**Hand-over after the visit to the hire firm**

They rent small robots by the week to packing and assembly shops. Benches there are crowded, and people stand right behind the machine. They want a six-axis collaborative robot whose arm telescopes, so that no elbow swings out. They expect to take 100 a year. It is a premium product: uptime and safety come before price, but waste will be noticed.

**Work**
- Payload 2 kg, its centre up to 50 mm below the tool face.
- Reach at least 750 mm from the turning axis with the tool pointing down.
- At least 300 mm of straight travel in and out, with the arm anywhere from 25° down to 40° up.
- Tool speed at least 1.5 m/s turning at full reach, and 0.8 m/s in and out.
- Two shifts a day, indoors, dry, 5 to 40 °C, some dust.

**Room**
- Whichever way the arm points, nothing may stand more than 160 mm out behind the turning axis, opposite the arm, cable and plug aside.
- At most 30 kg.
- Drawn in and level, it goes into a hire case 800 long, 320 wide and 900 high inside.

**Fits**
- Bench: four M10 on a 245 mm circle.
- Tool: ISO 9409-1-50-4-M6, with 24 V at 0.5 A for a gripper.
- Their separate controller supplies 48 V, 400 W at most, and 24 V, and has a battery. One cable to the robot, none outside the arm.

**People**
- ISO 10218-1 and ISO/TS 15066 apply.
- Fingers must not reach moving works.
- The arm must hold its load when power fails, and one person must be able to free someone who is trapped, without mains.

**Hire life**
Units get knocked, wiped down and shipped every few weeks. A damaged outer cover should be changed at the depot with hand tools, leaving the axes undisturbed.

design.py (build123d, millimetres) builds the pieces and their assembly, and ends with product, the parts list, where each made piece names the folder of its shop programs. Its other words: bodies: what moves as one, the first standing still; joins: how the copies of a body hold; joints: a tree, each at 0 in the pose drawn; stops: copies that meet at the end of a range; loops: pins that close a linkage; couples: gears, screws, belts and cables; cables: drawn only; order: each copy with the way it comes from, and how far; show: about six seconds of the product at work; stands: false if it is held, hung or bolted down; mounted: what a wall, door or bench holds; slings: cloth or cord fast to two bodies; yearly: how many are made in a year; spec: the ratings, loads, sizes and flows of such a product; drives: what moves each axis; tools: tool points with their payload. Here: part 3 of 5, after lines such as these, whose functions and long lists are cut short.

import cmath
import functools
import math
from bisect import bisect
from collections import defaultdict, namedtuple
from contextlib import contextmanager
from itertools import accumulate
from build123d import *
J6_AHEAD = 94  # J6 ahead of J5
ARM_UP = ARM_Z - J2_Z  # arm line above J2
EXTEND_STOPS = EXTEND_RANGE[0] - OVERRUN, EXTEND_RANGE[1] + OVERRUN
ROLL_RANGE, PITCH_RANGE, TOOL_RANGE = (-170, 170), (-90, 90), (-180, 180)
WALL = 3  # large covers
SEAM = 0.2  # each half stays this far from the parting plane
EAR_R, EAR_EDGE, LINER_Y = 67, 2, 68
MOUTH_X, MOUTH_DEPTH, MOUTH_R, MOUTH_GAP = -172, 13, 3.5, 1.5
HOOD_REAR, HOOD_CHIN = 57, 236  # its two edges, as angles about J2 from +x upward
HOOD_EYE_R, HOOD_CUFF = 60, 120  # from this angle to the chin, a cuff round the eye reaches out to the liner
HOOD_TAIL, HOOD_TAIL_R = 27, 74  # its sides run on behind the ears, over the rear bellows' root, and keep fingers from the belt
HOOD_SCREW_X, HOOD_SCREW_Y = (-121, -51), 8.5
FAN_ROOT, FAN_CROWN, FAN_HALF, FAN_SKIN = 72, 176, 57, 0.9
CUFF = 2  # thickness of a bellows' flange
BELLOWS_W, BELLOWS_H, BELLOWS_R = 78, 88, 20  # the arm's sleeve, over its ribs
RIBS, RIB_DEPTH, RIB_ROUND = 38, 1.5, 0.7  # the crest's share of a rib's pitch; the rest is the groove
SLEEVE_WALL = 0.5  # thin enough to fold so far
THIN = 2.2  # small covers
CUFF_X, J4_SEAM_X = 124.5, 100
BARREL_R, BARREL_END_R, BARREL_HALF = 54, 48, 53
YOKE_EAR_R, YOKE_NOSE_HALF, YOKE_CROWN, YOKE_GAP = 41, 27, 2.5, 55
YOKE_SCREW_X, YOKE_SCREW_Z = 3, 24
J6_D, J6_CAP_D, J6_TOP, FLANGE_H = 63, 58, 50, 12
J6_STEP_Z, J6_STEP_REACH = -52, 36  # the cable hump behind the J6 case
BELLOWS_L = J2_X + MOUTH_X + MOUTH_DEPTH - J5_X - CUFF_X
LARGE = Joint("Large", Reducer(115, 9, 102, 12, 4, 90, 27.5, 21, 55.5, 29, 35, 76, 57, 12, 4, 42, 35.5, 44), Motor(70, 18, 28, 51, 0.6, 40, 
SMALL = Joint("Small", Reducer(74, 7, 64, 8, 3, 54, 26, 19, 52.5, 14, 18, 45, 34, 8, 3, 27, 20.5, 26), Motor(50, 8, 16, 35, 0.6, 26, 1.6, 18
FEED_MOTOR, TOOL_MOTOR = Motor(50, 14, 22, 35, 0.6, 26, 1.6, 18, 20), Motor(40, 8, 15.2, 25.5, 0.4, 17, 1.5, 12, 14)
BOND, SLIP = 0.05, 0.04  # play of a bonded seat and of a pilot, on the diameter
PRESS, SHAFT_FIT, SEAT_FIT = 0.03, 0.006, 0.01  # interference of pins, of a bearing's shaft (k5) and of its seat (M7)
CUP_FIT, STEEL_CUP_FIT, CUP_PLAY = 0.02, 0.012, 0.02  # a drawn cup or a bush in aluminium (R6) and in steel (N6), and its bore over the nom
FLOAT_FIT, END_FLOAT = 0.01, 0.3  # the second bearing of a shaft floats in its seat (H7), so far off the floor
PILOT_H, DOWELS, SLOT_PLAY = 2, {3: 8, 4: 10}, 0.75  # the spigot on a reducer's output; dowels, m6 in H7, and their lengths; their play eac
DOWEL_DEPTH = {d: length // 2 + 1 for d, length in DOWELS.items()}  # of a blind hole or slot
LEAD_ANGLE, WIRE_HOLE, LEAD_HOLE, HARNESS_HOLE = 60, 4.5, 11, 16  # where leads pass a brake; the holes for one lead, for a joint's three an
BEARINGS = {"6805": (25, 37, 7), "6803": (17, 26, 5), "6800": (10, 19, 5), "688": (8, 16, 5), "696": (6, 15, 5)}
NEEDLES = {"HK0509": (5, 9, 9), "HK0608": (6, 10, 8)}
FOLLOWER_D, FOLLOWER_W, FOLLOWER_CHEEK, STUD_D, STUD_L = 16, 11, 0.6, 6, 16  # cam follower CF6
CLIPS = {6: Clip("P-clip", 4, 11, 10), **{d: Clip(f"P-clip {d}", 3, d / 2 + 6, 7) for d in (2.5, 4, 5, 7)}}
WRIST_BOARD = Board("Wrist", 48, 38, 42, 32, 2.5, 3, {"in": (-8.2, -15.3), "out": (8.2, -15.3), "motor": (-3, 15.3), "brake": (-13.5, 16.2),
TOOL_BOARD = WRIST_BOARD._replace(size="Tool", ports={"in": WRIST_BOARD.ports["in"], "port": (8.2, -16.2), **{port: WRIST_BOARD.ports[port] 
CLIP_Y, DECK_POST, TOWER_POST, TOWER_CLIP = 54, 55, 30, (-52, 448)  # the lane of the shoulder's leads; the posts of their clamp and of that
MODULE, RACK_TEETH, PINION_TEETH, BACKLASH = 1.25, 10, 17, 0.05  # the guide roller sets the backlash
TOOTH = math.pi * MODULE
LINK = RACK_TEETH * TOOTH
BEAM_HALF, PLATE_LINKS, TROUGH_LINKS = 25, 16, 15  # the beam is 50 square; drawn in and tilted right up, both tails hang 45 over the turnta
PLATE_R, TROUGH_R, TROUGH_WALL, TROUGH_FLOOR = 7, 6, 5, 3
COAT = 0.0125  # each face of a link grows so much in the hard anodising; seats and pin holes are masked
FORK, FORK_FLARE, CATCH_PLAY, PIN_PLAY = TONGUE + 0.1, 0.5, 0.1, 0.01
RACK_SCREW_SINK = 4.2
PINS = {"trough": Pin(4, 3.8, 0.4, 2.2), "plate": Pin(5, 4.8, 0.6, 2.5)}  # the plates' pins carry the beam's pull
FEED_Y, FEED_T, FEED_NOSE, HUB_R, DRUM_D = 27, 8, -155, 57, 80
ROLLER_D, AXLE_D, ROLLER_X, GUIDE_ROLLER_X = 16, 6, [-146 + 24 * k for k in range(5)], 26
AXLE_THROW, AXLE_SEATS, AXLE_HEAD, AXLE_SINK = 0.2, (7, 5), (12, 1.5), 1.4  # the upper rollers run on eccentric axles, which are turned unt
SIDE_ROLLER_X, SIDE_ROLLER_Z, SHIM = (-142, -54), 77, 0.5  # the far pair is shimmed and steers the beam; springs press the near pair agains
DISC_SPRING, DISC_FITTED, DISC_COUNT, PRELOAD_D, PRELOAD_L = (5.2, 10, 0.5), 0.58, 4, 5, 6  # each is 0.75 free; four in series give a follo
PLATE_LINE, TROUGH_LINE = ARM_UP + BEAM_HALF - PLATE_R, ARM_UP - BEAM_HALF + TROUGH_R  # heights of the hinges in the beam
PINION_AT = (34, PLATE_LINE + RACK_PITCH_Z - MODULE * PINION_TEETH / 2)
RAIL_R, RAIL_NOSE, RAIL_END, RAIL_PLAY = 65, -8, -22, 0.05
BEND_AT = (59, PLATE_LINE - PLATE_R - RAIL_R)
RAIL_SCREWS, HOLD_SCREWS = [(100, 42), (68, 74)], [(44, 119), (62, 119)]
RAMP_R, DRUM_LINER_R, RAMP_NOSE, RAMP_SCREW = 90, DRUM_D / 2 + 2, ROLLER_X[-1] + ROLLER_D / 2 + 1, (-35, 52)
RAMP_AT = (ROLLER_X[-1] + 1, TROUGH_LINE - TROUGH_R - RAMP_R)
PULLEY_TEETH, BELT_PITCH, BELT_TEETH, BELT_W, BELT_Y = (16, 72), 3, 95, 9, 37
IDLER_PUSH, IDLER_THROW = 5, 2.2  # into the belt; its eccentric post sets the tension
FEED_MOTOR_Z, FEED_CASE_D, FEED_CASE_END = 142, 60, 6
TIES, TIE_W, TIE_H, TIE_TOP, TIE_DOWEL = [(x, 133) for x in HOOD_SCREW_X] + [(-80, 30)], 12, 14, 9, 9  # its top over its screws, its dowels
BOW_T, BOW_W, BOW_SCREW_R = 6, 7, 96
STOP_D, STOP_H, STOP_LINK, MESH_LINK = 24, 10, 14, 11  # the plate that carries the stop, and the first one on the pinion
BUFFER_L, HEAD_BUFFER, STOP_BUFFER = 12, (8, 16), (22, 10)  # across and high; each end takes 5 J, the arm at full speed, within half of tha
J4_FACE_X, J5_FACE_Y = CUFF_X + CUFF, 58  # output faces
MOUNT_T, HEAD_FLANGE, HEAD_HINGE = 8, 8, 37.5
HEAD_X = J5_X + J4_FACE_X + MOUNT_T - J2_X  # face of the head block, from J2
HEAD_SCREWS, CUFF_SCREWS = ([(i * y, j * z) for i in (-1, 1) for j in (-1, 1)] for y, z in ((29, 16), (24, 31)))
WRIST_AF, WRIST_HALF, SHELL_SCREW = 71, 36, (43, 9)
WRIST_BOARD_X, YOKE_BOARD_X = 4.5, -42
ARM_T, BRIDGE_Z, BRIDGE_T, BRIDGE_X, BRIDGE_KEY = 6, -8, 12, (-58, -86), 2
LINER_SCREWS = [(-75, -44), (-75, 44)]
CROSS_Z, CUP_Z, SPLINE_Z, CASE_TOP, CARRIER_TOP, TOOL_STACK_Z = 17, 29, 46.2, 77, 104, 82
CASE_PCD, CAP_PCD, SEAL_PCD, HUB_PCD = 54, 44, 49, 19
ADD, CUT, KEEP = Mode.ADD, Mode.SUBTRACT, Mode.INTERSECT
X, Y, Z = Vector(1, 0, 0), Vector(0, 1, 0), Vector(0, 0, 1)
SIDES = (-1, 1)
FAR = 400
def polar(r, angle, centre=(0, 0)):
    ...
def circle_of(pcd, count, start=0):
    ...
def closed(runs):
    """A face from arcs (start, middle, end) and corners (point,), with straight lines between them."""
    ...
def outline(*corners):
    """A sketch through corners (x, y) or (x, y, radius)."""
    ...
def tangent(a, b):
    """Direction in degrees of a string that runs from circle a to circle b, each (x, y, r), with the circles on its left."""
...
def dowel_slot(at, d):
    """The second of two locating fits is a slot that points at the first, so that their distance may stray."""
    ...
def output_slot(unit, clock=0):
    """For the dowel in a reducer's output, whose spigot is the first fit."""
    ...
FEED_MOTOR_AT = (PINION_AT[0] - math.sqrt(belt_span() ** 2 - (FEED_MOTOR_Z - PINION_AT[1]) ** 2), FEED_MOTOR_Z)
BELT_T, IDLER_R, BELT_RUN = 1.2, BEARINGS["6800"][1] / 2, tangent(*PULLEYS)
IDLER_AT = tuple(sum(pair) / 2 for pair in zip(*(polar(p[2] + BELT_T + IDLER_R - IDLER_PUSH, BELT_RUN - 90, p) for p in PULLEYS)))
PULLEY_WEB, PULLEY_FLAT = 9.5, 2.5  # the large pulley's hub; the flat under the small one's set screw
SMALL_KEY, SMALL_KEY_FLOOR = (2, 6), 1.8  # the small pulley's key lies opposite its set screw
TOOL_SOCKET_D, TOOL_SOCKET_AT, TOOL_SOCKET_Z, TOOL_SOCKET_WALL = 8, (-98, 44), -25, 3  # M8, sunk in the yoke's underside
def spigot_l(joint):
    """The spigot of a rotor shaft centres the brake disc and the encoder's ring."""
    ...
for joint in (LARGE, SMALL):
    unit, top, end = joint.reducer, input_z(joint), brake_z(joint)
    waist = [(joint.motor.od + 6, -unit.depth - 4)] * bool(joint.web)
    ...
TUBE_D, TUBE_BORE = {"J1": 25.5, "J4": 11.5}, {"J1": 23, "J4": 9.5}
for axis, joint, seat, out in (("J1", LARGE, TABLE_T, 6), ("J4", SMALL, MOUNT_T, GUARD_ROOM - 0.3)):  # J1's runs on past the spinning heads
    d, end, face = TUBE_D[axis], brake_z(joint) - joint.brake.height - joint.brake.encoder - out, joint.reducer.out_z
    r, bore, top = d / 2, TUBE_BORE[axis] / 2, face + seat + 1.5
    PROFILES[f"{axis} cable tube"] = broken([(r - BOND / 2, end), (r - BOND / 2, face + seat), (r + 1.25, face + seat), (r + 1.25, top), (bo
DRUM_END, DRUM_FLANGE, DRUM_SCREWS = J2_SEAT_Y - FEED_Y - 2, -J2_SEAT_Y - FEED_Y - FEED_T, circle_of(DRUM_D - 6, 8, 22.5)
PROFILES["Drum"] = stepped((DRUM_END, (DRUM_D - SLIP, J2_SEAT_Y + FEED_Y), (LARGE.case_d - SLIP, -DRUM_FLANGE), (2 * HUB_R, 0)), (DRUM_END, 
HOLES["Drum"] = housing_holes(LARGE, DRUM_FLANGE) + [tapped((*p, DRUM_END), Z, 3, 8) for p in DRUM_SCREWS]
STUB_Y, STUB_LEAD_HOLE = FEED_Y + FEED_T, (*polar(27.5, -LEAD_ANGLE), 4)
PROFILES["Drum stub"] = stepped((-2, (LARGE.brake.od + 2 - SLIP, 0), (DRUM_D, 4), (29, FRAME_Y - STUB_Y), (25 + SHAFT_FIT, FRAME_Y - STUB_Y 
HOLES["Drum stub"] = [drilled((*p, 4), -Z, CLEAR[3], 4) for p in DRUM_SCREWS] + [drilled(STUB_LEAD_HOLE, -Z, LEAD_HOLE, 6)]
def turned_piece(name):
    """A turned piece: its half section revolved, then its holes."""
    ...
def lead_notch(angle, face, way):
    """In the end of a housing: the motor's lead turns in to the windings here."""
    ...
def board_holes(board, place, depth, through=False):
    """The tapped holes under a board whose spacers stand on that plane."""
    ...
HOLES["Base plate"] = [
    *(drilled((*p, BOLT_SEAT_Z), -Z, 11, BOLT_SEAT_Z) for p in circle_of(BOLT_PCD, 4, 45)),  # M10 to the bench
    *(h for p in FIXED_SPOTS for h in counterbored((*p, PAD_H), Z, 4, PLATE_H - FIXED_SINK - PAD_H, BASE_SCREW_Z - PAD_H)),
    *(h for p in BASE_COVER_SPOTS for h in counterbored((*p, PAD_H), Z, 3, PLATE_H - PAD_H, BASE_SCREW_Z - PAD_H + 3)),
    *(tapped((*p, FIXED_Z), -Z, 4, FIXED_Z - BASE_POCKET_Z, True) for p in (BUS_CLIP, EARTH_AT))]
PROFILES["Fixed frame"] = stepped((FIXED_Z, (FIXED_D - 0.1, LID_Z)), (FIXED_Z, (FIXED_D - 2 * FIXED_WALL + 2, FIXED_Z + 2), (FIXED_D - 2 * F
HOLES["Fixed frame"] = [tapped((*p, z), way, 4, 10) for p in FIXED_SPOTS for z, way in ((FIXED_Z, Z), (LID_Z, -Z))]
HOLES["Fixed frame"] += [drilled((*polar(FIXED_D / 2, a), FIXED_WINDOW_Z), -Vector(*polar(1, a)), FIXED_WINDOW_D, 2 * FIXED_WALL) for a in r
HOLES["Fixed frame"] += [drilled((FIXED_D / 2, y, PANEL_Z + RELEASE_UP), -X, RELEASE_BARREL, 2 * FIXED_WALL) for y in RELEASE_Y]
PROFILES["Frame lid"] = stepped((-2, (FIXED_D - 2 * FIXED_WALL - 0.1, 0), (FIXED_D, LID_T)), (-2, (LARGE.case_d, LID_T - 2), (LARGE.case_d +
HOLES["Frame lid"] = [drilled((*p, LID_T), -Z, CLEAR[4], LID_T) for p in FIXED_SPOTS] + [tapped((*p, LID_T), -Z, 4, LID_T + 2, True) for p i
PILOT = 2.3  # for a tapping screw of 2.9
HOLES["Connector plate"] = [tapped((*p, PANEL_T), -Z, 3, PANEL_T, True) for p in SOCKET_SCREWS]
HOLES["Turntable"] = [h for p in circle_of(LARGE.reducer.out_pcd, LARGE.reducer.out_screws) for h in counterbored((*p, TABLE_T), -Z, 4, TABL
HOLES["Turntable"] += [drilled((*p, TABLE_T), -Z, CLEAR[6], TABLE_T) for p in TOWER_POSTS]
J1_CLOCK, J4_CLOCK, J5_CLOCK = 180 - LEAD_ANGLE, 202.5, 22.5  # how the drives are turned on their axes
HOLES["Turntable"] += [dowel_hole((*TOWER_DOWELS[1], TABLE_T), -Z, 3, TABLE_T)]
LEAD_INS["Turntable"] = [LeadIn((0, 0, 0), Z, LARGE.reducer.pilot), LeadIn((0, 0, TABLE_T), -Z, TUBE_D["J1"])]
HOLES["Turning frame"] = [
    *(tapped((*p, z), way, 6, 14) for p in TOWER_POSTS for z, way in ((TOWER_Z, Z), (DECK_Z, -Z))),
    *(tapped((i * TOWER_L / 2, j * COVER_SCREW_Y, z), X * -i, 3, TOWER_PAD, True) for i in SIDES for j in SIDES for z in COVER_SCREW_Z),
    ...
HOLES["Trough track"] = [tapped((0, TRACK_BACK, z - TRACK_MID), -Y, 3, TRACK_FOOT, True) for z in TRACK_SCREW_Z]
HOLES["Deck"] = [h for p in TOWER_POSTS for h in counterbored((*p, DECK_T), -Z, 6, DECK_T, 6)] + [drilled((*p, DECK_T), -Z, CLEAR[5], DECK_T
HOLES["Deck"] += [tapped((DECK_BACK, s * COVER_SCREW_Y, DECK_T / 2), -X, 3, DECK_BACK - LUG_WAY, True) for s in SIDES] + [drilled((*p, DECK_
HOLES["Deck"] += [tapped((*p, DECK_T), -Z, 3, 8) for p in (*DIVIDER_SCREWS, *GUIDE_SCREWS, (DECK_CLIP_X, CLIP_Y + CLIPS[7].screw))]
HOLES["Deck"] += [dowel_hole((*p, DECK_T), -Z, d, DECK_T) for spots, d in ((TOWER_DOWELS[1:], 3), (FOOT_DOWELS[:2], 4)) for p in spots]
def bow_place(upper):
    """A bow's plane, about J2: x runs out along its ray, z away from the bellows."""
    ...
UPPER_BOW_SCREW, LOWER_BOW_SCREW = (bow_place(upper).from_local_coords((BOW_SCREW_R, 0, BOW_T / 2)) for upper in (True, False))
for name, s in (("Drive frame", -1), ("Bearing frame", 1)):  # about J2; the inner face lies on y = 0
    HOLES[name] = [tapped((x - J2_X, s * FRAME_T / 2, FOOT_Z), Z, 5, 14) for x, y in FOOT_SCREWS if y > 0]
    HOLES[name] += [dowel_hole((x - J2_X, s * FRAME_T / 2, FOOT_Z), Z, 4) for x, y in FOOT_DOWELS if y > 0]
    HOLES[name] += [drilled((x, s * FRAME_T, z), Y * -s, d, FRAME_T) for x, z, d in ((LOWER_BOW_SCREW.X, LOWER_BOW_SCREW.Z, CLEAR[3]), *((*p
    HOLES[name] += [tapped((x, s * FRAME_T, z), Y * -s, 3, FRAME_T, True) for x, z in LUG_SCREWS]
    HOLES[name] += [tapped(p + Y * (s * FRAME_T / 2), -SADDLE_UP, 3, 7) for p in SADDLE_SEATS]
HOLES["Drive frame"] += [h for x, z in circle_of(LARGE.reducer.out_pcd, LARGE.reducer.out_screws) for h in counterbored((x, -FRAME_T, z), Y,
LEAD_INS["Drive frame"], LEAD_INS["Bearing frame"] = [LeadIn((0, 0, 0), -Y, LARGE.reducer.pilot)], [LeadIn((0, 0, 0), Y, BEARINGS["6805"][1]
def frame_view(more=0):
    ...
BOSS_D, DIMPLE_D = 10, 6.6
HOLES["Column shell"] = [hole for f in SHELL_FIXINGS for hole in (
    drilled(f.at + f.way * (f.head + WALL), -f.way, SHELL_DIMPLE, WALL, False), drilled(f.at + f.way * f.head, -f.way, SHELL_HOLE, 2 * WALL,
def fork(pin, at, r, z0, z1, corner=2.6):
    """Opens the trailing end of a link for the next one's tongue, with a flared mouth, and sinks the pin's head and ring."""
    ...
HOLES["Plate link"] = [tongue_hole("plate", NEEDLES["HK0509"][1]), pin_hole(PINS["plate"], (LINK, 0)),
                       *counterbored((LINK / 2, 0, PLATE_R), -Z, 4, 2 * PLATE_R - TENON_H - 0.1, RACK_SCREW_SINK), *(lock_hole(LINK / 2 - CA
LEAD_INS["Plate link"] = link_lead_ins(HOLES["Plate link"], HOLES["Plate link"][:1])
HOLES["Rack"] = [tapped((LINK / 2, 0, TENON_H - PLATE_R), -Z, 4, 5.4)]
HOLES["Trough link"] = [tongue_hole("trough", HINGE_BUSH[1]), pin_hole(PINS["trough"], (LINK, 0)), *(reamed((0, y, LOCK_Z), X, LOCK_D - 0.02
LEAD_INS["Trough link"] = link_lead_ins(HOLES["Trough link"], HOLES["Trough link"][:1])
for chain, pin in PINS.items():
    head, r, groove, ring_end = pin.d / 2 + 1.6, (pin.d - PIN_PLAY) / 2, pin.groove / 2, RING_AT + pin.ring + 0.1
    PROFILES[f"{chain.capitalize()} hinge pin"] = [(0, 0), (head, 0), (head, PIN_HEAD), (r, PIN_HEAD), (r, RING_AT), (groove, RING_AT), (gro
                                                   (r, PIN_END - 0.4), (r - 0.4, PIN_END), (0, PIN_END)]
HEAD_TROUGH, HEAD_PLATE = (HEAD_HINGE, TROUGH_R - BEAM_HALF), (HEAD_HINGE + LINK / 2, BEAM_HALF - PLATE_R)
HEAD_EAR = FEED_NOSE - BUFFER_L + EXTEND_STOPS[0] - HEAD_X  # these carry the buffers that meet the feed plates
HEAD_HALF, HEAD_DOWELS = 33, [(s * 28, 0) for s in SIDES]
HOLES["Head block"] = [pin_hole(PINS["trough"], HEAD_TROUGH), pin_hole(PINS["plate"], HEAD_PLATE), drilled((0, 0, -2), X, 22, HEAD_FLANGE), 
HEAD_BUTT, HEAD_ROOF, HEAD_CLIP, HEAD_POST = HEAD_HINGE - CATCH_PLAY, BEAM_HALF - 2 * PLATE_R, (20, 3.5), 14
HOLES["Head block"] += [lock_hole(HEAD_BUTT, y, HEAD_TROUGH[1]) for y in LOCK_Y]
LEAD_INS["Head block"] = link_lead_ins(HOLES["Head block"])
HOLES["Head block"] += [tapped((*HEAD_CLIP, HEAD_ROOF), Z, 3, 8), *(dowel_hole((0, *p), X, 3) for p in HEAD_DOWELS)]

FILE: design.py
def make_head_block():
    """Its face lies on x = 0, the arm line on the x axis."""
    h = HEAD_BUFFER[1] / 2
    with BuildPart() as head:
        add(block((0, HEAD_BUTT), (-BEAM_HALF, BEAM_HALF), (-BEAM_HALF, BEAM_HALF)))
        add([rod(2 * TROUGH_R, (HEAD_TROUGH[0], -BEAM_HALF, HEAD_TROUGH[1]), Y, 2 * BEAM_HALF), across(wrapped((20, HEAD_PLATE[1], PLATE_R), (*HEAD_PLATE, PLATE_R)), -BEAM_HALF, BEAM_HALF)])
        ear = [(0, -BEAM_HALF), (HEAD_FLANGE, -BEAM_HALF), (HEAD_FLANGE, -h, 4.2), (HEAD_EAR, -h), (HEAD_EAR, h), (HEAD_FLANGE, h, 4.2), (HEAD_FLANGE, BEAM_HALF), (0, BEAM_HALF)]
        add([across(outline(*ear), s * BEAM_HALF, s * HEAD_HALF) for s in SIDES])
        add(lengthwise(oblong(2 * FORK, 2 * BEAM_HALF, 8.5, (0, HEAD_ROOF - BEAM_HALF)), HEAD_FLANGE, FAR), mode=CUT)  # way of the harness
        fork(PINS["trough"], HEAD_TROUGH, TROUGH_R, -BEAM_HALF, 0)
        fork(PINS["plate"], HEAD_PLATE, PLATE_R, 0, BEAM_HALF)
        drill(HOLES["Head block"])
        chamfer_mouths("Head block")
    return head.part


STOP_SEAT, STOP_SPIGOT = 3.8, RACK_SCREW_SINK - 0.5  # the spigot stands in the plate's counterbore and takes the blow; the screw only holds it down
STOP_X = HEAD_X + HEAD_PLATE[0] + (STOP_LINK + 0.5) * LINK - STOP_D / 2 - EXTEND_STOPS[1]  # where it meets its buffer
PROFILES["Stop lug"] = stepped((-STOP_SPIGOT, (HEAD_ROOM[4] - SLIP, 0), (STOP_D, STOP_H)), edge=1)
HOLES["Stop lug"] = counterbored((0, 0, STOP_H), -Z, 4, STOP_H + STOP_SPIGOT, STOP_H - STOP_SEAT)


def make_stop_lug():
    return turned_piece("Stop lug")


# ================================================================ feed unit: about J2
ROLLER_OFF = BEAM_HALF + COAT + ROLLER_D / 2
LOWER_AXLES, UPPER_AXLES = ([(x, ARM_UP + s * ROLLER_OFF) for x in xs] for s, xs in ((-1, ROLLER_X), (1, [*ROLLER_X, GUIDE_ROLLER_X])))
AXLE_CLAMPS = [(x - math.copysign(AXLE_HEAD[0] / 2 + 4, x), z) for x, z in UPPER_AXLES]  # a washer under each of these screws holds an axle's head
ROLLER_L = 2 * FEED_Y - 0.6
CUP_SEAT = NEEDLES["HK0608"][1] - STEEL_CUP_FIT, NEEDLES["HK0608"][2] + 0.5


def roller_profile(stock=0):
    seat, deep = CUP_SEAT[0] - stock, CUP_SEAT[1]
    return stepped((0, (ROLLER_D + stock, ROLLER_L)), (0, (seat, deep), (8, ROLLER_L - deep), (seat, ROLLER_L)))


PROFILES["Roller"] = roller_profile()
FEED_CASE_SCREWS, FRAME_SCREWS = [polar(21, a, FEED_MOTOR_AT) for a in range(45, 360, 90)], [*TIES, RAMP_SCREW]
FRAME_DOWEL = (TIES[0][0] + TIE_DOWEL, TIES[0][1])  # the drum centres both plates, and the front tie bar's dowels clock them
FEED_LEAD_R = 24
LOOP_CLIP, RISE_CLIP = (-28, 22), (-29.5, 108)  # where the leads of J2 and J3 are clamped on the shoulder
SHIELD_SCREWS = [(x - CLIPS[d].screw, z) for (x, z), d in ((LOOP_CLIP, 7), (RISE_CLIP, 5))]
BLOCK_Z, BLOCK_T, BLOCK_W, BLOCK_SCREW_X = SIDE_ROLLER_Z + FOLLOWER_W / 2 + FOLLOWER_CHEEK, 9, FOLLOWER_D + 2, 28
BLOCK_X, BLOCK_HALF = sum(SIDE_ROLLER_X) / 2, (SIDE_ROLLER_X[1] - SIDE_ROLLER_X[0]) / 2
SIDE_ROLLER_Y = BEAM_HALF + COAT + FOLLOWER_D / 2

FEED_SEATS = {  # centre and diameter; the near bearings locate their shafts, the far ones float and go in from outside
    "Near feed plate": [((0, 0), LARGE.case_d), (FEED_MOTOR_AT, 24), (PINION_AT, BEARINGS["6800"][1] - 3)],
    "Far feed plate": [((0, 0), LARGE.brake.od + 2), (FEED_MOTOR_AT, BEARINGS["688"][1] + FLOAT_FIT), (PINION_AT, BEARINGS["6800"][1] + FLOAT_FIT)]}
for name, s in (("Near feed plate", -1), ("Far feed plate", 1)):  # the inner face lies on y = 0
    outer = lambda p: (p[0], s * FEED_T, p[1])
    HOLES[name] = [reamed((x, 0, z), Y * s, AXLE_D + s * PRESS, FEED_T) for x, z in LOWER_AXLES]  # they are pushed through the far plate and pressed into the near one
    HOLES[name] += [reamed((x, 0, z), Y * s, AXLE_SEATS[s > 0], FEED_T) for x, z in UPPER_AXLES] + [dowel_hole((FRAME_DOWEL[0], 0, FRAME_DOWEL[1]), Y * s, 3, FEED_T)]
    LEAD_INS[name] = [LeadIn(h.at, h.way, h.d) for h in HOLES[name]]
    HOLES[name] += [drilled(outer(p), Y * -s, CLEAR[4], FEED_T, sink=9) for p in FRAME_SCREWS + RAIL_SCREWS + HOLD_SCREWS]
    HOLES[name] += [tapped(outer((BLOCK_X + i * BLOCK_SCREW_X, SIDE_ROLLER_Z)), Y * -s, 4, FEED_T, True) for i in SIDES]
HOLES["Near feed plate"] += [tapped((x, 0, z), -Y, 4, FEED_T, True) for x, z in circle_of(LARGE.reducer.pcd, LARGE.reducer.screws)]
HOLES["Near feed plate"] += [drilled((x, -FEED_T, z), Y, CLEAR[3], FEED_T, sink=6.75) for x, z in FEED_CASE_SCREWS]
HOLES["Near feed plate"] += [Bore(Vector(x, -FEED_T, z), Y, AXLE_HEAD[0] + 0.5, AXLE_SINK, "flat", False) for x, z in UPPER_AXLES] + [tapped((x, -FEED_T, z), Y, 4, FEED_T, True) for x, z in AXLE_CLAMPS]
HOLES["Far feed plate"] += [drilled((x, FEED_T, z), -Y, CLEAR[3], FEED_T - 2) for x, z in DRUM_SCREWS] + [drilled((FEED_MOTOR_AT[0] - FEED_LEAD_R, 0, FEED_MOTOR_Z), Y, LEAD_HOLE, FEED_T)]

HOLES["Far feed plate"] += [tapped((x, FEED_T, z), -Y, 3, FEED_T, True) for x, z in [polar(IDLER_THROW, BELT_RUN, IDLER_AT), *SHIELD_SCREWS]]
PINION_SEAT = BEARINGS["6800"][1] - SEAT_FIT
for name, y, way, mouths in (
        ("Near feed plate", 0, -Y, [FEED_SEATS["Near feed plate"][1], (PINION_AT, PINION_SEAT)]), ("Near feed plate", -FEED_T, Y, FEED_SEATS["Near feed plate"][:1]),
        ("Near feed plate", AXLE_SINK - FEED_T, Y, [(p, AXLE_SEATS[0]) for p in UPPER_AXLES]), ("Far feed plate", 0, Y, [((0, 0), DRUM_D)]),
        ("Far feed plate", FEED_T, -Y, [*FEED_SEATS["Far feed plate"], *((p, AXLE_D + PRESS) for p in LOWER_AXLES)])):
    LEAD_INS[name] += [LeadIn((x, y, z), way, d) for (x, z), d in mouths]


def feed_plate(name, side):
    mx, mz = FEED_MOTOR_AT
    add(across(wrapped((FEED_NOSE + 6, 50, 6), (-118, 24, -20), (0, 0, HUB_R), (76, 14, -18), (*RAIL_SCREWS[0], 8), (*HOLD_SCREWS[1], 8), (mx + 15, mz + 15, 8), (mx - 15, mz + 15, 8),
                       (-46, 151, -10), (TIES[0][0], 131, 8), (FEED_NOSE + 6, 120, 6)), 0, side * FEED_T))
    windows = [oblong(BLOCK_W, 32, 2.6, (x, BLOCK_Z + 2)) for x in SIDE_ROLLER_X] + [oblong(28, 38, 6, (-98, 88)), oblong(46, 22, 6, (-12, 88))]
    add([across(w, 0, side * FEED_T) for w in windows], mode=CUT)
    add([rod(d, (x, 0, z), Y * side, FEED_T) for (x, z), d in FEED_SEATS[name]], mode=CUT)
    drill(HOLES[name])
    chamfer_mouths(name)


def make_near_feed_plate():
    with BuildPart() as plate:
        feed_plate("Near feed plate", -1)
        add(rod(PINION_SEAT, (PINION_AT[0], 0, PINION_AT[1]), -Y, BEARINGS["6800"][2]), mode=CUT)
    return plate.part


def make_far_feed_plate():
    with BuildPart() as plate:
        feed_plate("Far feed plate", 1)
        add(rod(DRUM_D, (0, 0, 0), Y, 2), mode=CUT)
    return plate.part


def make_roller():
    return turned_piece("Roller")


AXLE_STEPS = [z - AXLE_SINK for z in (FEED_T, STUB_Y + FEED_Y - 0.2, 2 * STUB_Y)]  # ends of the near seat, the eccentric and the far seat
AXLE_SLOT = (2, 1.2)


def axle_profile(middle, stock=0):
    return stepped((-AXLE_HEAD[1], (AXLE_HEAD[0], 0), *zip((AXLE_SEATS[0] - PIN_PLAY + stock, middle, AXLE_SEATS[1] - PIN_PLAY + stock), AXLE_STEPS)))


def make_eccentric_axle():
    """Its head hangs below z = 0, with a slot along the throw; the needles run on the eccentric."""
    with BuildPart() as axle:
        add(turned(axle_profile(AXLE_D - 2 * AXLE_THROW - 0.1)))
        add(Pos(AXLE_THROW, 0, 0) * turned(stepped((AXLE_STEPS[0], (AXLE_D, AXLE_STEPS[1])), edge=0.05)))
        with Locations((0, 0, -AXLE_HEAD[1])):
            Box(2 * AXLE_HEAD[0], AXLE_SLOT[0], 2 * AXLE_SLOT[1], mode=CUT)
    return axle.part


HOLES["Tie bar"] = [tapped((0, s * FEED_Y, 0), Y * -s, 4, 10) for s in SIDES] + [tapped((0, s * HOOD_SCREW_Y, TIE_TOP), -Z, 3, TIE_H, True) for s in SIDES]
HOLES["Tie bar"] += [dowel_hole((TIE_DOWEL, s * FEED_Y, 0), Y * -s, 3) for s in SIDES]


def make_tie_bar():
    with BuildPart() as bar:
        add(block((-TIE_W / 2, TIE_DOWEL + 4), (-FEED_Y, FEED_Y), (TIE_TOP - TIE_H, TIE_TOP)))
        drill(HOLES["Tie bar"])
    return bar.part


BLOCK_FLANGE, BLOCK_LOW, BLOCK_SEAT = 8, -13, PRELOAD_L - SHIM - DISC_COUNT * DISC_FITTED
BLOCK_AXES = [(s * BLOCK_HALF, SIDE_ROLLER_Y - STUB_Y - SHIM) for s in SIDES]
BLOCK_SCREWS = [(s * BLOCK_SCREW_X, SIDE_ROLLER_Z - BLOCK_Z) for s in SIDES]
HOLES["Roller block"] = [reamed((*p, 0), Z, STUD_D, BLOCK_T)._replace(sink=STUD_D + 0.6) for p in BLOCK_AXES] + [drilled((x, BLOCK_FLANGE, z), -Y, PRELOAD_D + 0.1, BLOCK_FLANGE) for x, z in BLOCK_SCREWS]
HOLES["Roller block"] += [Bore(Vector(x, BLOCK_FLANGE, z), -Y, DISC_SPRING[1] + 0.5, BLOCK_FLANGE - BLOCK_SEAT, "flat", False) for x, z in BLOCK_SCREWS]


def make_roller_block():
    """A bar outside the feed plate, held level with its two followers, which hang from its tongues in the plate's windows."""
    a, web = BLOCK_W / 2 - 3, BLOCK_HALF - BLOCK_W / 2
    right = [(BLOCK_HALF - a, 0, 2.6), (BLOCK_HALF - a, -9, 3), (BLOCK_HALF + a, -9, 3), (BLOCK_HALF + a, BLOCK_FLANGE, 3)]
    with BuildPart() as carrier:
        add(upright(outline(*right, *[(-x, *rest) for x, *rest in right[::-1]]), 0, BLOCK_T))
        add(block((-web, web), (0, BLOCK_FLANGE), (BLOCK_LOW, 0)))
        drill(HOLES["Roller block"])
    return carrier.part


IDLER_FOOT, IDLER_TOP = 1.5, 11.5
PROFILES["Idler post"] = stepped((0, (12.5, IDLER_FOOT), (BEARINGS["6800"][0] + SHAFT_FIT, IDLER_TOP)), edge=0.3)
HOLES["Idler post"] = [drilled((IDLER_THROW, 0, IDLER_TOP), -Z, CLEAR[3], IDLER_TOP), drilled((-2.6, 0, IDLER_TOP), -Z, 2, 4, False)]  # its screw, and a hole to turn it by


def make_idler_post():
    return turned_piece("Idler post")


SHIELD_T, SHIELD_X, RISE_Y = 2, IDLER_AT[0] - IDLER_R - IDLER_THROW - 0.6, BELT_Y + BELT_W  # its wall, that wall's face toward the idler, and the leads' height beside it
SHIELD_SEATS = [CLIP_Y - clip_axis(7).Z, RISE_Y - clip_axis(5).Z]


def make_belt_shield():
    """A wall on the far feed plate between the belt and the leads; its two posts carry their clamps."""
    (mx, mz), ((x0, z0), (x1, z1)) = FEED_MOTOR_AT, SHIELD_SCREWS
    line = [(SHIELD_X + 9, 44), (SHIELD_X, 58), (SHIELD_X, mz - 19), (mx - 14.5, mz - 10), (mx - 14.5, mz + 4)]
    with BuildPart() as shield:
        add(across(outline(*line, *[(x - SHIELD_T, z) for x, z in line[::-1]]), STUB_Y, RISE_Y + 1))
        add(across(wrapped((x0, z0, 4.5), (line[0][0] - 1, line[0][1], 0), (SHIELD_X - 1, line[1][1], 0), (SHIELD_X - 1, z1 + 8, 0), (x1, z1, 4.5)), STUB_Y, STUB_Y + SHIELD_T))
        add([rod(8, (x, STUB_Y, z), Y, y - STUB_Y) for (x, z), y in zip(SHIELD_SCREWS, SHIELD_SEATS)])
        add([rod(DRUM_D + 1, (0, STUB_Y, 0), Y, 4.5), *(rod(CLEAR[3], (x, STUB_Y, z), Y, FAR) for x, z in SHIELD_SCREWS)], mode=CUT)
    return shield.part


RAIL_T, RAIL_BOSS = 10, 8
for name, s in (("Near plate rail", -1), ("Far plate rail", 1)):  # the boss stands on the feed plate at y = 0
    HOLES[name] = [tapped((x, 0, z), Y * -s, 4, 12) for x, z in RAIL_SCREWS] + [drilled((PINION_AT[0], -s * RAIL_BOSS, PINION_AT[1]), Y * -s, 12, RAIL_T)]


def plate_rail(side):
    """It lies between racks and lugs, and reaches forward over the pinion's shaft; lugs and troughs pass on either side of its boss."""
    r, top = RAIL_R - RAIL_PLAY, PLATE_LINE - PLATE_R - RAIL_PLAY
    arc = lambda r, start, end: tuple(Vector(*polar(r, a, BEND_AT)) for a in (start, (start + end) / 2, end))
    tip, nose = Vector(*polar(r - 4, RAIL_END, BEND_AT)), Vector(RAIL_NOSE, top - 5)
    web = closed([arc(r, RAIL_END, 90), tuple(nose + Vector(*polar(5, a)) for a in (90, 170, 250)), (Vector(50, 62),), tuple(tip + Vector(*polar(4, RAIL_END - a)) for a in (110, 55, 0))])
    add(across(web, -side * RAIL_BOSS, -side * (RAIL_BOSS + RAIL_T)))
    add(across(wrapped(*((*p, 8) for p in RAIL_SCREWS)), 0, -side * RAIL_BOSS))


def make_near_plate_rail():
    with BuildPart() as rail:
        plate_rail(-1)
        drill(HOLES["Near plate rail"])
    return rail.part


def make_far_plate_rail():
    with BuildPart() as rail:
        plate_rail(1)
        drill(HOLES["Far plate rail"])
    return rail.part


HOLD_X, HOLD_Z, HOLD_POCKET = (GUIDE_ROLLER_X + ROLLER_D / 2 + 2, 70), (PLATE_LINE + PLATE_R + RAIL_PLAY, 126), STOP_D + 4
HOLES["Hold-down"] = [tapped((x, s * FEED_Y, z), Y * -s, 4, 9.5) for x, z in HOLD_SCREWS for s in SIDES]


def make_hold_down():
    """It keeps the plates level on the rails; the stop lug runs into its pocket, against the buffer."""
    with BuildPart() as shoe:
        add(across(outline(*[(HOLD_X[i], HOLD_Z[j], 3) for i, j in ((0, 0), (1, 0), (1, 1), (0, 1))]), -FEED_Y, FEED_Y))
        add(upright(oblong(60, HOLD_POCKET, 3, (STOP_X - BUFFER_L + 30, 0)), *HOLD_Z), mode=CUT)
        drill(HOLES["Hold-down"])
    return shoe.part


RAMP_END = tangent((0, 0, DRUM_LINER_R), (*RAMP_AT, RAMP_R)) % 360 - 180  # the slope at which the ramp runs onto the drum
HOLES["Trough ramp"] = [tapped((RAMP_SCREW[0], s * FEED_Y, RAMP_SCREW[1]), Y * -s, 4, 12) for s in SIDES]
HOLES["Trough ramp"] += [Bore(Vector(x, -FEED_Y, z), Y, HEAD_ROOM[3], 2, "flat", False) for x, z in [polar(LARGE.reducer.pcd / 2, 120)]]  # room for the tip of a reducer's screw


def make_trough_ramp():
    """It is slipped over the drum; its screws keep it from turning."""
    r, leave = RAMP_R - RAIL_PLAY, 90 + RAMP_END
    crest, foot = math.degrees(math.acos((RAMP_NOSE - RAMP_AT[0]) / r)), math.degrees(math.acos(RAMP_NOSE / DRUM_LINER_R))
    arc = lambda r, centre, start, end: tuple(Vector(*polar(r, a, centre)) for a in (start, (start + end) / 2, end))
    with BuildPart() as ramp:
        add(across(closed([arc(r, RAMP_AT, leave, crest), arc(DRUM_LINER_R, (0, 0), foot, 360 + leave)]), -FEED_Y, FEED_Y))
        add(rod(DRUM_D, (0, -FEED_Y, 0), Y, 2 * FEED_Y), mode=CUT)
        drill(HOLES["Trough ramp"])
    return ramp.part


PINION_HALF, PINION_END = 7, BELT_Y - 1 + PULLEY_WEB - 0.3
JOURNALS = [(10 + SHAFT_FIT, -FEED_Y - 5, -FEED_Y), (10 + SHAFT_FIT, FEED_Y, FEED_Y + 5), (10 - SLIP / 2, FEED_Y + 5, PINION_END)]  # diameter, from, to


def pinion_profile(near, *far):
    """The journals on each side, as (diameter, up to z)."""
    return stepped((JOURNALS[0][1], near, (11.2, -PINION_HALF), (MODULE * (PINION_TEETH + 2), PINION_HALF), (11.2, FEED_Y), *far), edge=0.3)


PROFILES["Pinion"] = pinion_profile(*((d, end) for d, _, end in JOURNALS))
HOLES["Pinion"] = [tapped((0, 0, PINION_END), -Z, 4, 12), drilled((0, 0, PINION_END), -Z, CLEAR[4], 3.5, False)]  # its plain mouth gives the pulley's screw length to stretch
KEY_Z, KEY_FLOOR = BELT_Y + 3.3, 3.2


def involute_wheel(teeth):
    pitch_r, turn = MODULE * teeth / 2, lambda a: math.tan(a) - a
    base, root, tip = pitch_r * math.cos(math.radians(20)), pitch_r - 1.25 * MODULE, pitch_r + MODULE
    flank = lambda r: math.degrees((TOOTH / 2 - BACKLASH) / 2 / pitch_r + turn(math.radians(20)) - turn(math.acos(min(base / r, 1))))
    runs = []
    for k in range(teeth):
        spot = lambda r, s: Vector(*polar(r, 360 * k / teeth + s * flank(r)))
        runs += [(spot(root, -1),), tuple(spot(r, -1) for r in (base, pitch_r, tip)), tuple(spot(r, 1) for r in (tip, pitch_r, base)), (spot(root, 1),)]
    return closed(runs)


def pinion_blank():
    with BuildPart() as blank:
        add(turned_piece("Pinion"))
        with BuildSketch(Plane.YZ.offset(KEY_FLOOR)), Locations((0, KEY_Z)):
            SlotOverall(8, 3, rotation=90)
        extrude(amount=3, mode=CUT)
    return blank.part


def make_pinion():
    with BuildPart() as pinion:
        add(pinion_blank())
        add(upright(disc(40) - involute_wheel(PINION_TEETH), -PINION_HALF, PINION_HALF), mode=CUT)
    return pinion.part


# The J3 motor's pieces have z along the product's y.
FEED_WEB, FEED_STACK = 6 - FEED_Y, 11.5 - FEED_Y
PROFILES["Feed motor housing"] = stepped((-FEED_Y - 3, (24 - SLIP, -FEED_Y), (FEED_CASE_D, FEED_CASE_END)),
                                         (-FEED_Y - 3, (13, FEED_WEB - 5), (16 - SEAT_FIT, FEED_WEB), (FEED_MOTOR.od - 2 * FEED_MOTOR.rim + 2, FEED_STACK), (FEED_MOTOR.od + BOND, FEED_CASE_END)))
HOLES["Feed motor housing"] = [tapped((*p, -FEED_Y), Z, 3, 6, True) for p in circle_of(42, 4, 45)] + [tapped((*p, FEED_CASE_END), -Z, SMALL.brake.m, 7) for p in circle_of(SMALL.brake.pcd, 3)]
PROFILES["Feed motor shaft"] = stepped((FEED_WEB - 5, (8 + SHAFT_FIT, FEED_WEB), (10, FEED_STACK - 4), (30, FEED_STACK - 2), (FEED_MOTOR.bore - 0.03, FEED_CASE_END),
                                        (SMALL.reducer.bore - SLIP / 2, FEED_CASE_END + spigot_l(SMALL)), (10, FEED_Y), (8 + SHAFT_FIT, BELT_Y - 1), (6 - SLIP / 2, BELT_Y + BELT_W + 1)), edge=0.3)
HOLES["Feed motor shaft"] = [tapped((*p, FEED_CASE_END), -Z, 3, 7) for p in circle_of(SMALL.reducer.in_pcd, 3)]


def make_feed_motor_housing():
    with BuildPart() as housing:
        add(turned_piece("Feed motor housing"))
        add(lead_notch(180, FEED_CASE_END, -1), mode=CUT)
    return housing.part


def make_feed_motor_shaft():
    with BuildPart() as shaft:
        add(turned_piece("Feed motor shaft"))
        add(block((PULLEY_FLAT, 4), (-4, 4), (BELT_Y + BELT_W / 2 - 3, BELT_Y + BELT_W / 2 + 3)), mode=CUT)
        with BuildSketch(Plane.YZ.offset(-SMALL_KEY_FLOOR)), Locations((0, BELT_Y + BELT_W / 2)):
            SlotOverall(*SMALL_KEY[::-1], rotation=90)
        extrude(amount=-SMALL_KEY[0], mode=CUT)
    return shaft.part


def bow_sketch(width):
    def arch(less, root):
        return wrapped((FAN_CROWN - FAN_HALF, 0, FAN_HALF - less), (root, FAN_HALF - less, 0), (root, less - FAN_HALF, 0))

    return (arch(0, FAN_ROOT) - arch(width, FAN_ROOT - 1)).face()


HOLES["Bellows bow"] = [tapped((BOW_SCREW_R, s * FAN_HALF, BOW_T / 2), Y * -s, 3, BOW_W, True) for s in SIDES]


def make_bellows_bow():
    with BuildPart() as bow:
        add(upright(bow_sketch(BOW_W), 0, BOW_T))
        drill(HOLES["Bellows bow"])
    return bow.part


def fan_flanges():
    return [bow_place(upper) * upright(bow_sketch(BOW_W), -CUFF, 0) for upper in (False, True)]


def make_rear_bellows():
    with BuildPart() as fan:
        add(fanned(0, FAN_ROOT))
        add(fanned(FAN_SKIN, FAN_ROOT - 2), mode=CUT)
        add(fan_flanges())
    return fan.part


CUFF_BORE, BEAD, CUFF_SQUEEZE, CUFF_BOSS = 57, 5, 0.3, 6.4  # the sleeve's ends


def sleeve_wall():
    """Section of the ribs, and of the bead that lies in the hood's groove."""
    outside, inside = rib_line(0), [arc[::-1] for arc in rib_line(SLEEVE_WALL)[::-1]]
    bead = [(BELLOWS_L, BELLOWS_R + BEAD), (BELLOWS_L + CUFF, BELLOWS_R + BEAD), (BELLOWS_L + CUFF, BELLOWS_R - RIB_DEPTH - SLEEVE_WALL)]
    return closed([*outside, *((Vector(p),) for p in bead), *inside])


def cuff_holes():
    """For the J4 output, the collar's bosses and the tips of the head block's screws."""
    spots = [(CUFF_BORE, (0, 0)), *((CUFF_BOSS + 0.2, p) for p in CUFF_SCREWS), *((CLEAR[4], p) for p in HEAD_SCREWS)]
    return [rod(d, (-CUFF_SQUEEZE, *p), X, CUFF + CUFF_SQUEEZE) for d, p in spots]


def make_arm_bellows():
    """One seamless sleeve, stiff enough to carry itself clear of the beam. Its front flange is squeezed between collar and mount."""
    with BuildPart() as bellows:
        add(round_the_arm(sleeve_wall()))
        add(lengthwise(bellows_rim(-1), -CUFF_SQUEEZE, CUFF))
        add(cuff_holes(), mode=CUT)
    return bellows.part


HOOD_SEATS = {HOOD_SCREW_X[0]: 147.5, HOOD_SCREW_X[1]: 166.5}
CHIN_VENTS = [(x, y) for x in (-106, -96, -86) for y in (15, 27)]


def hood_half(vents):
    """The +y half of the hood."""
    mouth, groove = (lambda more: Pos(0, ARM_UP) * bellows_rim(more)), MOUTH_X + MOUTH_DEPTH
    top, bow = TIES[0][1] + TIE_TOP, UPPER_BOW_SCREW
    bosses = [rod(BOSS_D, (x, HOOD_SCREW_Y, top), Z, FAR) for x in HOOD_SCREW_X] + [rod(BOSS_D, bow + Y * FAN_HALF, Y, FAR)]
    tail = ((disc(2 * HOOD_TAIL_R) & sector(HOOD_TAIL, HOOD_REAR + 5)).face() - frame_view(1)).face()  # it slides off past the side frame
    behind = (sector(HOOD_CHIN - 360, HOOD_REAR) - tail).face()
    with BuildPart() as hood:
        add([hood_body(), hood_lip(), across((disc(2 * HOOD_EYE_R + 4) & sector(HOOD_CUFF, HOOD_CHIN + 5)).face(), FEED_Y, LINER_Y - 1.5)])
        add(one(hood_body(WALL).cut(block((-FAR, groove + CUFF + 2), (-FAR, FAR), (-FAR, FAR)), *bosses)), mode=CUT)
        add([across(behind, -1, FAR), half(-1, -SEAM)], mode=CUT)
        add([lengthwise(mouth(MOUTH_GAP), MOUTH_X - 1, groove + 6), lengthwise(mouth(BEAD), groove, groove + CUFF), rod(2 * HOOD_EYE_R, (0, 0, 0), Y, FAR)], mode=CUT)
        add([rod(d, (x, HOOD_SCREW_Y, z), Z, FAR) for x in HOOD_SCREW_X for d, z in ((CLEAR[3], top), (DIMPLE_D, HOOD_SEATS[x]))], mode=CUT)
        add([rod(CLEAR[3], bow, Y, FAR), rod(DIMPLE_D, bow + Y * (FAN_HALF + 2.5), Y, FAR)], mode=CUT)
        if vents:
            add([upright(oblong(7.5, 6, 2.9, p), -30, 36) for p in CHIN_VENTS], mode=CUT)
    return hood.part


def make_far_hood():
    return hood_half(vents=True)


def make_near_hood():
    return mirror(hood_half(vents=False), Plane.XZ)


# ================================================================ wrist: about the crossing of J4 and J5
HOLES["Wrist mount"] = [h for p in circle_of(SMALL.reducer.out_pcd, SMALL.reducer.out_screws, J4_CLOCK) for h in counterbored((*p, MOUNT_T), -Z, 3, MOUNT_T, 4)]
HOLES["Wrist mount"] += [tapped((*p, MOUNT_T), -Z, 4, MOUNT_T, True) for p in HEAD_SCREWS] + [drilled((*p, MOUNT_T), -Z, CLEAR[3], MOUNT_T) for p in CUFF_SCREWS]
HOLES["Wrist mount"] += [dowel_hole((*HEAD_DOWELS[0], MOUNT_T), -Z, 3, MOUNT_T)]
LEAD_INS["Wrist mount"] = [LeadIn((0, 0, 0), Z, SMALL.reducer.pilot), LeadIn((0, 0, MOUNT_T), -Z, TUBE_D["J4"], 0.3)]


def make_wrist_mount():
    """It lies on the J4 output at z = 0; its x is the product's y."""
    with BuildPart() as mount:
        add(upright(oblong(2 * HEAD_HALF, 76, 14), 0, MOUNT_T))
        add([rod(TUBE_D["J4"], (0, 0, 0), Z, MOUNT_T), rod(SMALL.reducer.pilot, (0, 0, 0), Z, PILOT_H + 0.5)], mode=CUT)
        add(upright(dowel_slot(HEAD_DOWELS[1], 3), MOUNT_T - DOWEL_DEPTH[3], MOUNT_T), mode=CUT)
        add(upright(output_slot(SMALL.reducer, J4_CLOCK), 0, DOWEL_DEPTH[3]), mode=CUT)
        drill(HOLES["Wrist mount"])
        chamfer_mouths("Wrist mount")
    return mount.part


def make_collar():
    with BuildPart() as collar:
        add(collar_body())
        add(collar_body(THIN).cut(*(upright(wrapped((0, 0, 3.6), (5, 0, 4.5)), 0, 9).moved(facing((CUFF_X - 9, y, z), X, Vector(0, y, z).normalized())) for y, z in CUFF_SCREWS)), mode=CUT)
        add([rod(CUFF_BOSS, (CUFF_X, y, z), X, CUFF) for y, z in CUFF_SCREWS])  # they stand on the mount, and limit the squeeze of the sleeve's flange
        add([rod(CUFF_BORE, (CUFF_X, 0, 0), -X, 9), *(rod(PILOT, (J4_FACE_X, y, z), -X, 9 + CUFF) for y, z in CUFF_SCREWS)], mode=CUT)
    return collar.part


J4_SEAT_X, J5_SEAT_Y = J4_FACE_X - SMALL.reducer.out_z, SMALL.reducer.out_z - J5_FACE_Y
NECK_END, NECK_ROUND, NECK_FLOOR = J4_SEAT_X - SMALL.case_flange, 50, 37
WRIST_LEAD_HOLE, LEAD_STEP_Z = (3, 28.5), 28
WRIST_SCREWS = circle_of(SMALL.reducer.pcd, SMALL.reducer.screws, 22.5)
PIVOT_SCREWS = [WRIST_SCREWS[k] for k in (0, 2, 4, 7)]  # unevenly, so that the cap and its stop go on one way only
WRIST_BOARDS = [Plane((WRIST_BOARD_X, 0, s * WRIST_AF / 2), x_dir=Y, z_dir=Z * s) for s in SIDES]

HOLES["Wrist frame"] = [
    *(tapped((NECK_END, y, z), -X, 3, 7) for y, z in WRIST_SCREWS), *(tapped((x, -WRIST_HALF, z), Y, 3, 7) for x, z in WRIST_SCREWS),
    *(tapped((x, WRIST_HALF, z), -Y, 3, 7) for x, z in PIVOT_SCREWS),
    *(tapped((SHELL_SCREW[0], i * WRIST_HALF, j * SHELL_SCREW[1]), Y * -i, 3, 9, True) for i in SIDES for j in SIDES),
    *(h for place in WRIST_BOARDS for h in board_holes(WRIST_BOARD, place, 6)),
    *(drilled((*WRIST_LEAD_HOLE, s * WRIST_AF / 2), Z * -s, LEAD_HOLE, 8) for s in SIDES)]
LEAD_INS["Wrist frame"] = [LeadIn(at, way, SMALL.case_d) for at, way in (((0, -WRIST_HALF, 0), Y), ((0, WRIST_HALF, 0), -Y), ((NECK_END, 0, 0), -X))]


def octagon(w, h, side=0):
    """side: half the height of its two upright faces, if they are taller than the others."""
    a, b, c = w / 2, h / 2, h / 2 * math.tan(math.radians(22.5))
    upper = [(a, side or c), (a - b + c, b), (b - c - a, b), (-a, side or c)]
    return outline(*upper, *[(-x, -y) for x, y in upper])


def wrist_frame_blank():
    a = WRIST_AF / 2
    with BuildPart() as blank:
        add([across(octagon(WRIST_AF, WRIST_AF), -WRIST_HALF, WRIST_HALF), lengthwise(octagon(2 * WRIST_HALF, WRIST_AF), 0, NECK_ROUND), rod(WRIST_AF - 0.4, (0, 0, 0), X, NECK_END)])
        add(block((0, NECK_FLOOR - 12), (-WRIST_HALF, WRIST_HALF), (-a, a)))  # seats of the boards
        add(lengthwise(octagon(2 * WRIST_HALF, WRIST_AF, 26), 0, NECK_FLOOR))
        add([rod(SMALL.case_d, (0, -WRIST_HALF, 0), Y, 2 * WRIST_HALF), rod(SMALL.case_d, (NECK_END, 0, 0), -X, NECK_END - NECK_FLOOR)], mode=CUT)
    return blank.part


def make_wrist_frame():
    a = WRIST_AF / 2
    with BuildPart() as frame:
        add(wrist_frame_blank())
        add([upright(oblong(60, 26, 8.5, (63, 0)), -a, a), across(oblong(38, 28, 8.5, (74, 0)), -WRIST_HALF, WRIST_HALF)], mode=CUT)  # windows
        add([upright(oblong(40, 26, 8.5, (43, 0)), s * LEAD_STEP_Z, s * a) for s in SIDES], mode=CUT)  # the leads bend here
        drill(HOLES["Wrist frame"])
        chamfer_mouths("Wrist frame")
    return frame.part


PIVOT_D = SMALL.reducer.body
PIVOT_L = J5_FACE_Y - WRIST_HALF
# J5's hard stop: a pin in the bearing arm, under a polyurethane sleeve, runs in an arc slot in the cap's rim and meets its ends 3 degrees past the range
PITCH_PIN_R, PITCH_BUFFER, PITCH_SLOT_W, PITCH_SLOT_END, PITCH_SLOT_Z = 24, (7, 4), 8, PITCH_RANGE[1] + 2, PIVOT_L - 4.5
PROFILES["Pivot cap"] = stepped((-2, (SMALL.case_d - SLIP, 0), (WRIST_AF, 4), (PIVOT_D, PIVOT_L - 1), (20, PIVOT_L), (17 + SHAFT_FIT, PIVOT_L + 5)), (-2, (PIVOT_D - 5, PITCH_SLOT_Z - 2.5), (12, PIVOT_L + 5)))
HOLES["Pivot cap"] = [drilled((x, -z, 4), -Z, CLEAR[3], 4) for x, z in PIVOT_SCREWS]


def make_pivot_cap():
    with BuildPart() as cap:
        add(turned_piece("Pivot cap"))
        with BuildSketch(Plane.XY.offset(PITCH_SLOT_Z)):
            SlotArc(Edge.make_circle(PITCH_PIN_R, start_angle=180 - PITCH_SLOT_END, end_angle=180 + PITCH_SLOT_END), PITCH_SLOT_W)
        extrude(amount=PIVOT_L - PITCH_SLOT_Z, mode=CUT)
    return cap.part


SHELL_SEAT = BARREL_HALF - 2.5


def make_wrist_shell():
    """The upper half; the lower is the same piece turned over."""
    x, z = SHELL_SCREW
    with BuildPart() as shell:
        add(one(wrist_body() & block((-FAR, FAR), (-FAR, FAR), (SEAM, FAR))))
        add(one(wrist_body(THIN).cut(*(rod(8.6, (x, s * WRIST_HALF, z), Y * s, FAR) for s in SIDES))), mode=CUT)
        add(rod(PIVOT_D + 2, (0, -FAR / 2, 0), Y, FAR), mode=CUT)
        add([rod(d, (x, s * y, z), Y * s, FAR) for s in SIDES for d, y in ((CLEAR[3], WRIST_HALF), (6.2, SHELL_SEAT))], mode=CUT)  # screws behind the yoke's ears
    return shell.part


BRIDGE_MID, BRIDGE_SCREW_X = BRIDGE_Z + BRIDGE_T / 2, (-66, -79)
YOKE_BOARD = Plane((YOKE_BOARD_X, J5_FACE_Y + ARM_T, 0), x_dir=-X, z_dir=Y)
for name, s in (("Drive arm", -1), ("Bearing arm", 1)):  # the inner face lies on y = 0
    HOLES[name] = [drilled((x, s * ARM_T, BRIDGE_MID), Y * -s, CLEAR[4], ARM_T - BRIDGE_KEY, sink=9) for x in BRIDGE_SCREW_X]
    HOLES[name] += [tapped((YOKE_SCREW_X, s * ARM_T, j * YOKE_SCREW_Z), Y * -s, 3, ARM_T, True) for j in SIDES]
HOLES["Drive arm"] += [drilled((x, -ARM_T, z), Y, CLEAR[3], ARM_T) for x, z in circle_of(SMALL.reducer.out_pcd, SMALL.reducer.out_screws, J5_CLOCK)]
YOKE_CLIP_ANGLE, YOKE_CLIP_R = -50, 19  # the bus leaves the pivot this way, and is clamped so far out
YOKE_CLIP = polar(CLIPS[2.5].screw, YOKE_CLIP_ANGLE + 90, polar(YOKE_CLIP_R, YOKE_CLIP_ANGLE))
HOLES["Bearing arm"] += [*board_holes(TOOL_BOARD, YOKE_BOARD.offset(-J5_FACE_Y), ARM_T, True), tapped((YOKE_CLIP[0], ARM_T, YOKE_CLIP[1]), -Y, 3, ARM_T, True)]
HOLES["Bearing arm"] += [dowel_hole((-PITCH_PIN_R, 0, 0), Y, 4, ARM_T)]
LEAD_INS["Drive arm"], LEAD_INS["Bearing arm"] = [LeadIn((0, 0, 0), -Y, SMALL.reducer.pilot)], [LeadIn((0, 0, 0), Y, BEARINGS["6803"][1] - SEAT_FIT, 0.4)]


def yoke_arm(side, bore):
    end = BRIDGE_X[1]
    add(across(wrapped((0, 0, 28), (end + 5, 12.5, 5), (end + 5, -12.5, 5)), 0, side * ARM_T))
    add([rod(bore, (0, 0, 0), Y * side, ARM_T), rod(20, (-41, 0, 0), Y * side, ARM_T)], mode=CUT)
    add(across(oblong(60, BRIDGE_T + SLIP, 3, (BRIDGE_X[0] + 3 - 30, BRIDGE_MID)), 0, side * BRIDGE_KEY), mode=CUT)  # the bridge is keyed in


def make_drive_arm():
    with BuildPart() as arm:
        yoke_arm(-1, SMALL.reducer.pilot)
        add(across(output_slot(SMALL.reducer, J5_CLOCK), -ARM_T, 0), mode=CUT)
        drill(HOLES["Drive arm"])
        chamfer_mouths("Drive arm")
    return arm.part


def make_bearing_arm():
    bore, d, width = BEARINGS["6803"]
    with BuildPart() as arm:
        yoke_arm(1, d - 3)
        add(rod(d - SEAT_FIT, (0, 0, 0), Y, width), mode=CUT)
        drill(HOLES["Bearing arm"])
        chamfer_mouths("Bearing arm")
    return arm.part


BRIDGE_HALF, CASE_SCREWS = J5_FACE_Y + BRIDGE_KEY, circle_of(CASE_PCD, 4, 45)
HOLES["Yoke bridge"] = [tapped((x, s * BRIDGE_HALF, BRIDGE_T / 2), Y * -s, 4, 9) for x in BRIDGE_SCREW_X for s in SIDES]
HOLES["Yoke bridge"] += [drilled((x, y, BRIDGE_T), -Z, CLEAR[3], BRIDGE_T) for x, y in [(x - J6_AHEAD, y) for x, y in CASE_SCREWS] + LINER_SCREWS]


def make_yoke_bridge():
    back, front = BRIDGE_X
    with BuildPart() as bridge:
        add(upright(wrapped((back, -BRIDGE_HALF, 0), (back, BRIDGE_HALF, 0), (front, BRIDGE_HALF, 0), (-J6_AHEAD, 0, 32), (front, -BRIDGE_HALF, 0)), 0, BRIDGE_T))
        add(rod(48, (-J6_AHEAD, 0, 0), Z, BRIDGE_T), mode=CUT)
        drill(HOLES["Yoke bridge"])
    return bridge.part


BAND_SEAT = J5_FACE_Y + ARM_T + 19


def make_yoke_band():
    screws = [(Vector(YOKE_SCREW_X, 0, j * YOKE_SCREW_Z), Y * i) for i in SIDES for j in SIDES]
    with BuildPart() as band:
        add(one(yoke_body() & across(yoke_view(), -FAR, FAR)))
        add(one(yoke_body(THIN).cut(*(rod(d, p + way * y, way, FAR) for p, way in screws for d, y in ((6.4, J5_FACE_Y + ARM_T), (9.4, BAND_SEAT - 3))))), mode=CUT)
        add([rod(d, p + way * y, way, FAR) for p, way in screws for d, y in ((CLEAR[3], 0), (6.2, BAND_SEAT))], mode=CUT)
    return band.part


def yoke_liner(side):
    """The dark deck above or below the yoke's frame, with the wall that faces the barrel."""
    gap = lambda more: upright(oblong(200 + 2 * more, 2 * (YOKE_GAP + more), 12 + more, (100 - YOKE_GAP - 0.5, 0)), -FAR, FAR)
    add(one(yoke_body(THIN + 0.3) & one(across(yoke_view(0.2), -FAR, FAR) & block((-FAR, FAR), (-FAR, FAR), (side * SEAM, side * FAR)))))
    posts = [rod(9, (*p, BRIDGE_Z + BRIDGE_T * (side > 0)), Z * side, FAR) for p in LINER_SCREWS]
    add([gap(0), across(yoke_view(0.2 + THIN), -FAR, FAR).cut(gap(THIN), *posts), rod(PIVOT_D + 2, (0, -FAR / 2, 0), Y, FAR)], mode=CUT)
    add([block((BRIDGE_X[0] + 0.3, BRIDGE_X[1]), (-FAR, FAR), (BRIDGE_Z, BRIDGE_Z + BRIDGE_T))], mode=CUT)


def make_upper_yoke_liner():
    cap = lambda less, low: Pos(-J6_AHEAD, 0, 0) * turned([(0, low), (J6_CAP_D / 2 - less, low), (J6_CAP_D / 2 - 1.5 - less, J6_TOP - less, 5 - less), (0, J6_TOP - less)])
    with BuildPart() as liner:
        yoke_liner(1)
        add(cap(0, YOKE_NOSE_HALF - 1.5))
        add([cap(THIN, YOKE_NOSE_HALF - 4), *(rod(PILOT, (*p, BRIDGE_Z + BRIDGE_T), Z, 14) for p in LINER_SCREWS)], mode=CUT)
    return liner.part


def make_lower_yoke_liner():
    with BuildPart() as liner:
        yoke_liner(-1)
        add(upright(wrapped((-J6_AHEAD, 0, J6_D / 2 - 0.5), (J6_STEP_REACH - 8 - J6_AHEAD, -13, 8), (J6_STEP_REACH - 8 - J6_AHEAD, 13, 8)) & oblong(60, 46, 0, (50 - J6_AHEAD, 0)), J6_STEP_Z, -YOKE_NOSE_HALF))
        add([rod(J6_D + 0.6, (-J6_AHEAD, 0, 0), -Z, FAR), *(rod(d, (*p, z), -Z, FAR) for p in LINER_SCREWS for d, z in ((CLEAR[3], BRIDGE_Z), (6.2, BRIDGE_Z - 3)))], mode=CUT)
        seat = Vector(*TOOL_SOCKET_AT, TOOL_SOCKET_Z)
        add(rod(17, seat - Z, Z, TOOL_SOCKET_WALL + 1))
        add([rod(13, seat, -Z, FAR), rod(TOOL_SOCKET_D + 0.3, seat, Z, TOOL_SOCKET_WALL)], mode=CUT)
    return liner.part


# ================================================================ J6: about the tool face
# The face is ISO 9409-1-50-4-M6: rim 63 h8, recess 31.5 H7 x 6. Its holes are blind, so that no screw or dowel reaches the fixed ring behind it.
RECESS_H, FLANGE_SCREW_Z = 6, 9.2
INDEX_D, INDEX_AT = 4, polar(J6_D / 2 + 1, -60)  # a flute in the rim marks the zero of J6
PROFILES["Tool flange"] = stepped((0, (J6_D, FLANGE_H), (28, CROSS_Z)), (0, (31.5, RECESS_H), (0, CROSS_Z - 1.5), (25, CROSS_Z)))
HOLES["Tool flange"] = [*(tapped((*p, 0), Z, 6, 8) for p in circle_of(50, 4, 45)), reamed((25, 0, 0), Z, 6, 8, False),
                        *(h for p in circle_of(HUB_PCD, 4) for h in counterbored((*p, RECESS_H), Z, 3, CROSS_Z - 1.5 - RECESS_H, FLANGE_SCREW_Z - RECESS_H))]
PROFILES["Tool hub"] = stepped((CROSS_Z - 1.3, (25, CROSS_Z + 8), (29.5, CUP_Z), (7 - SLIP, CUP_Z + 2)), edge=0.3)
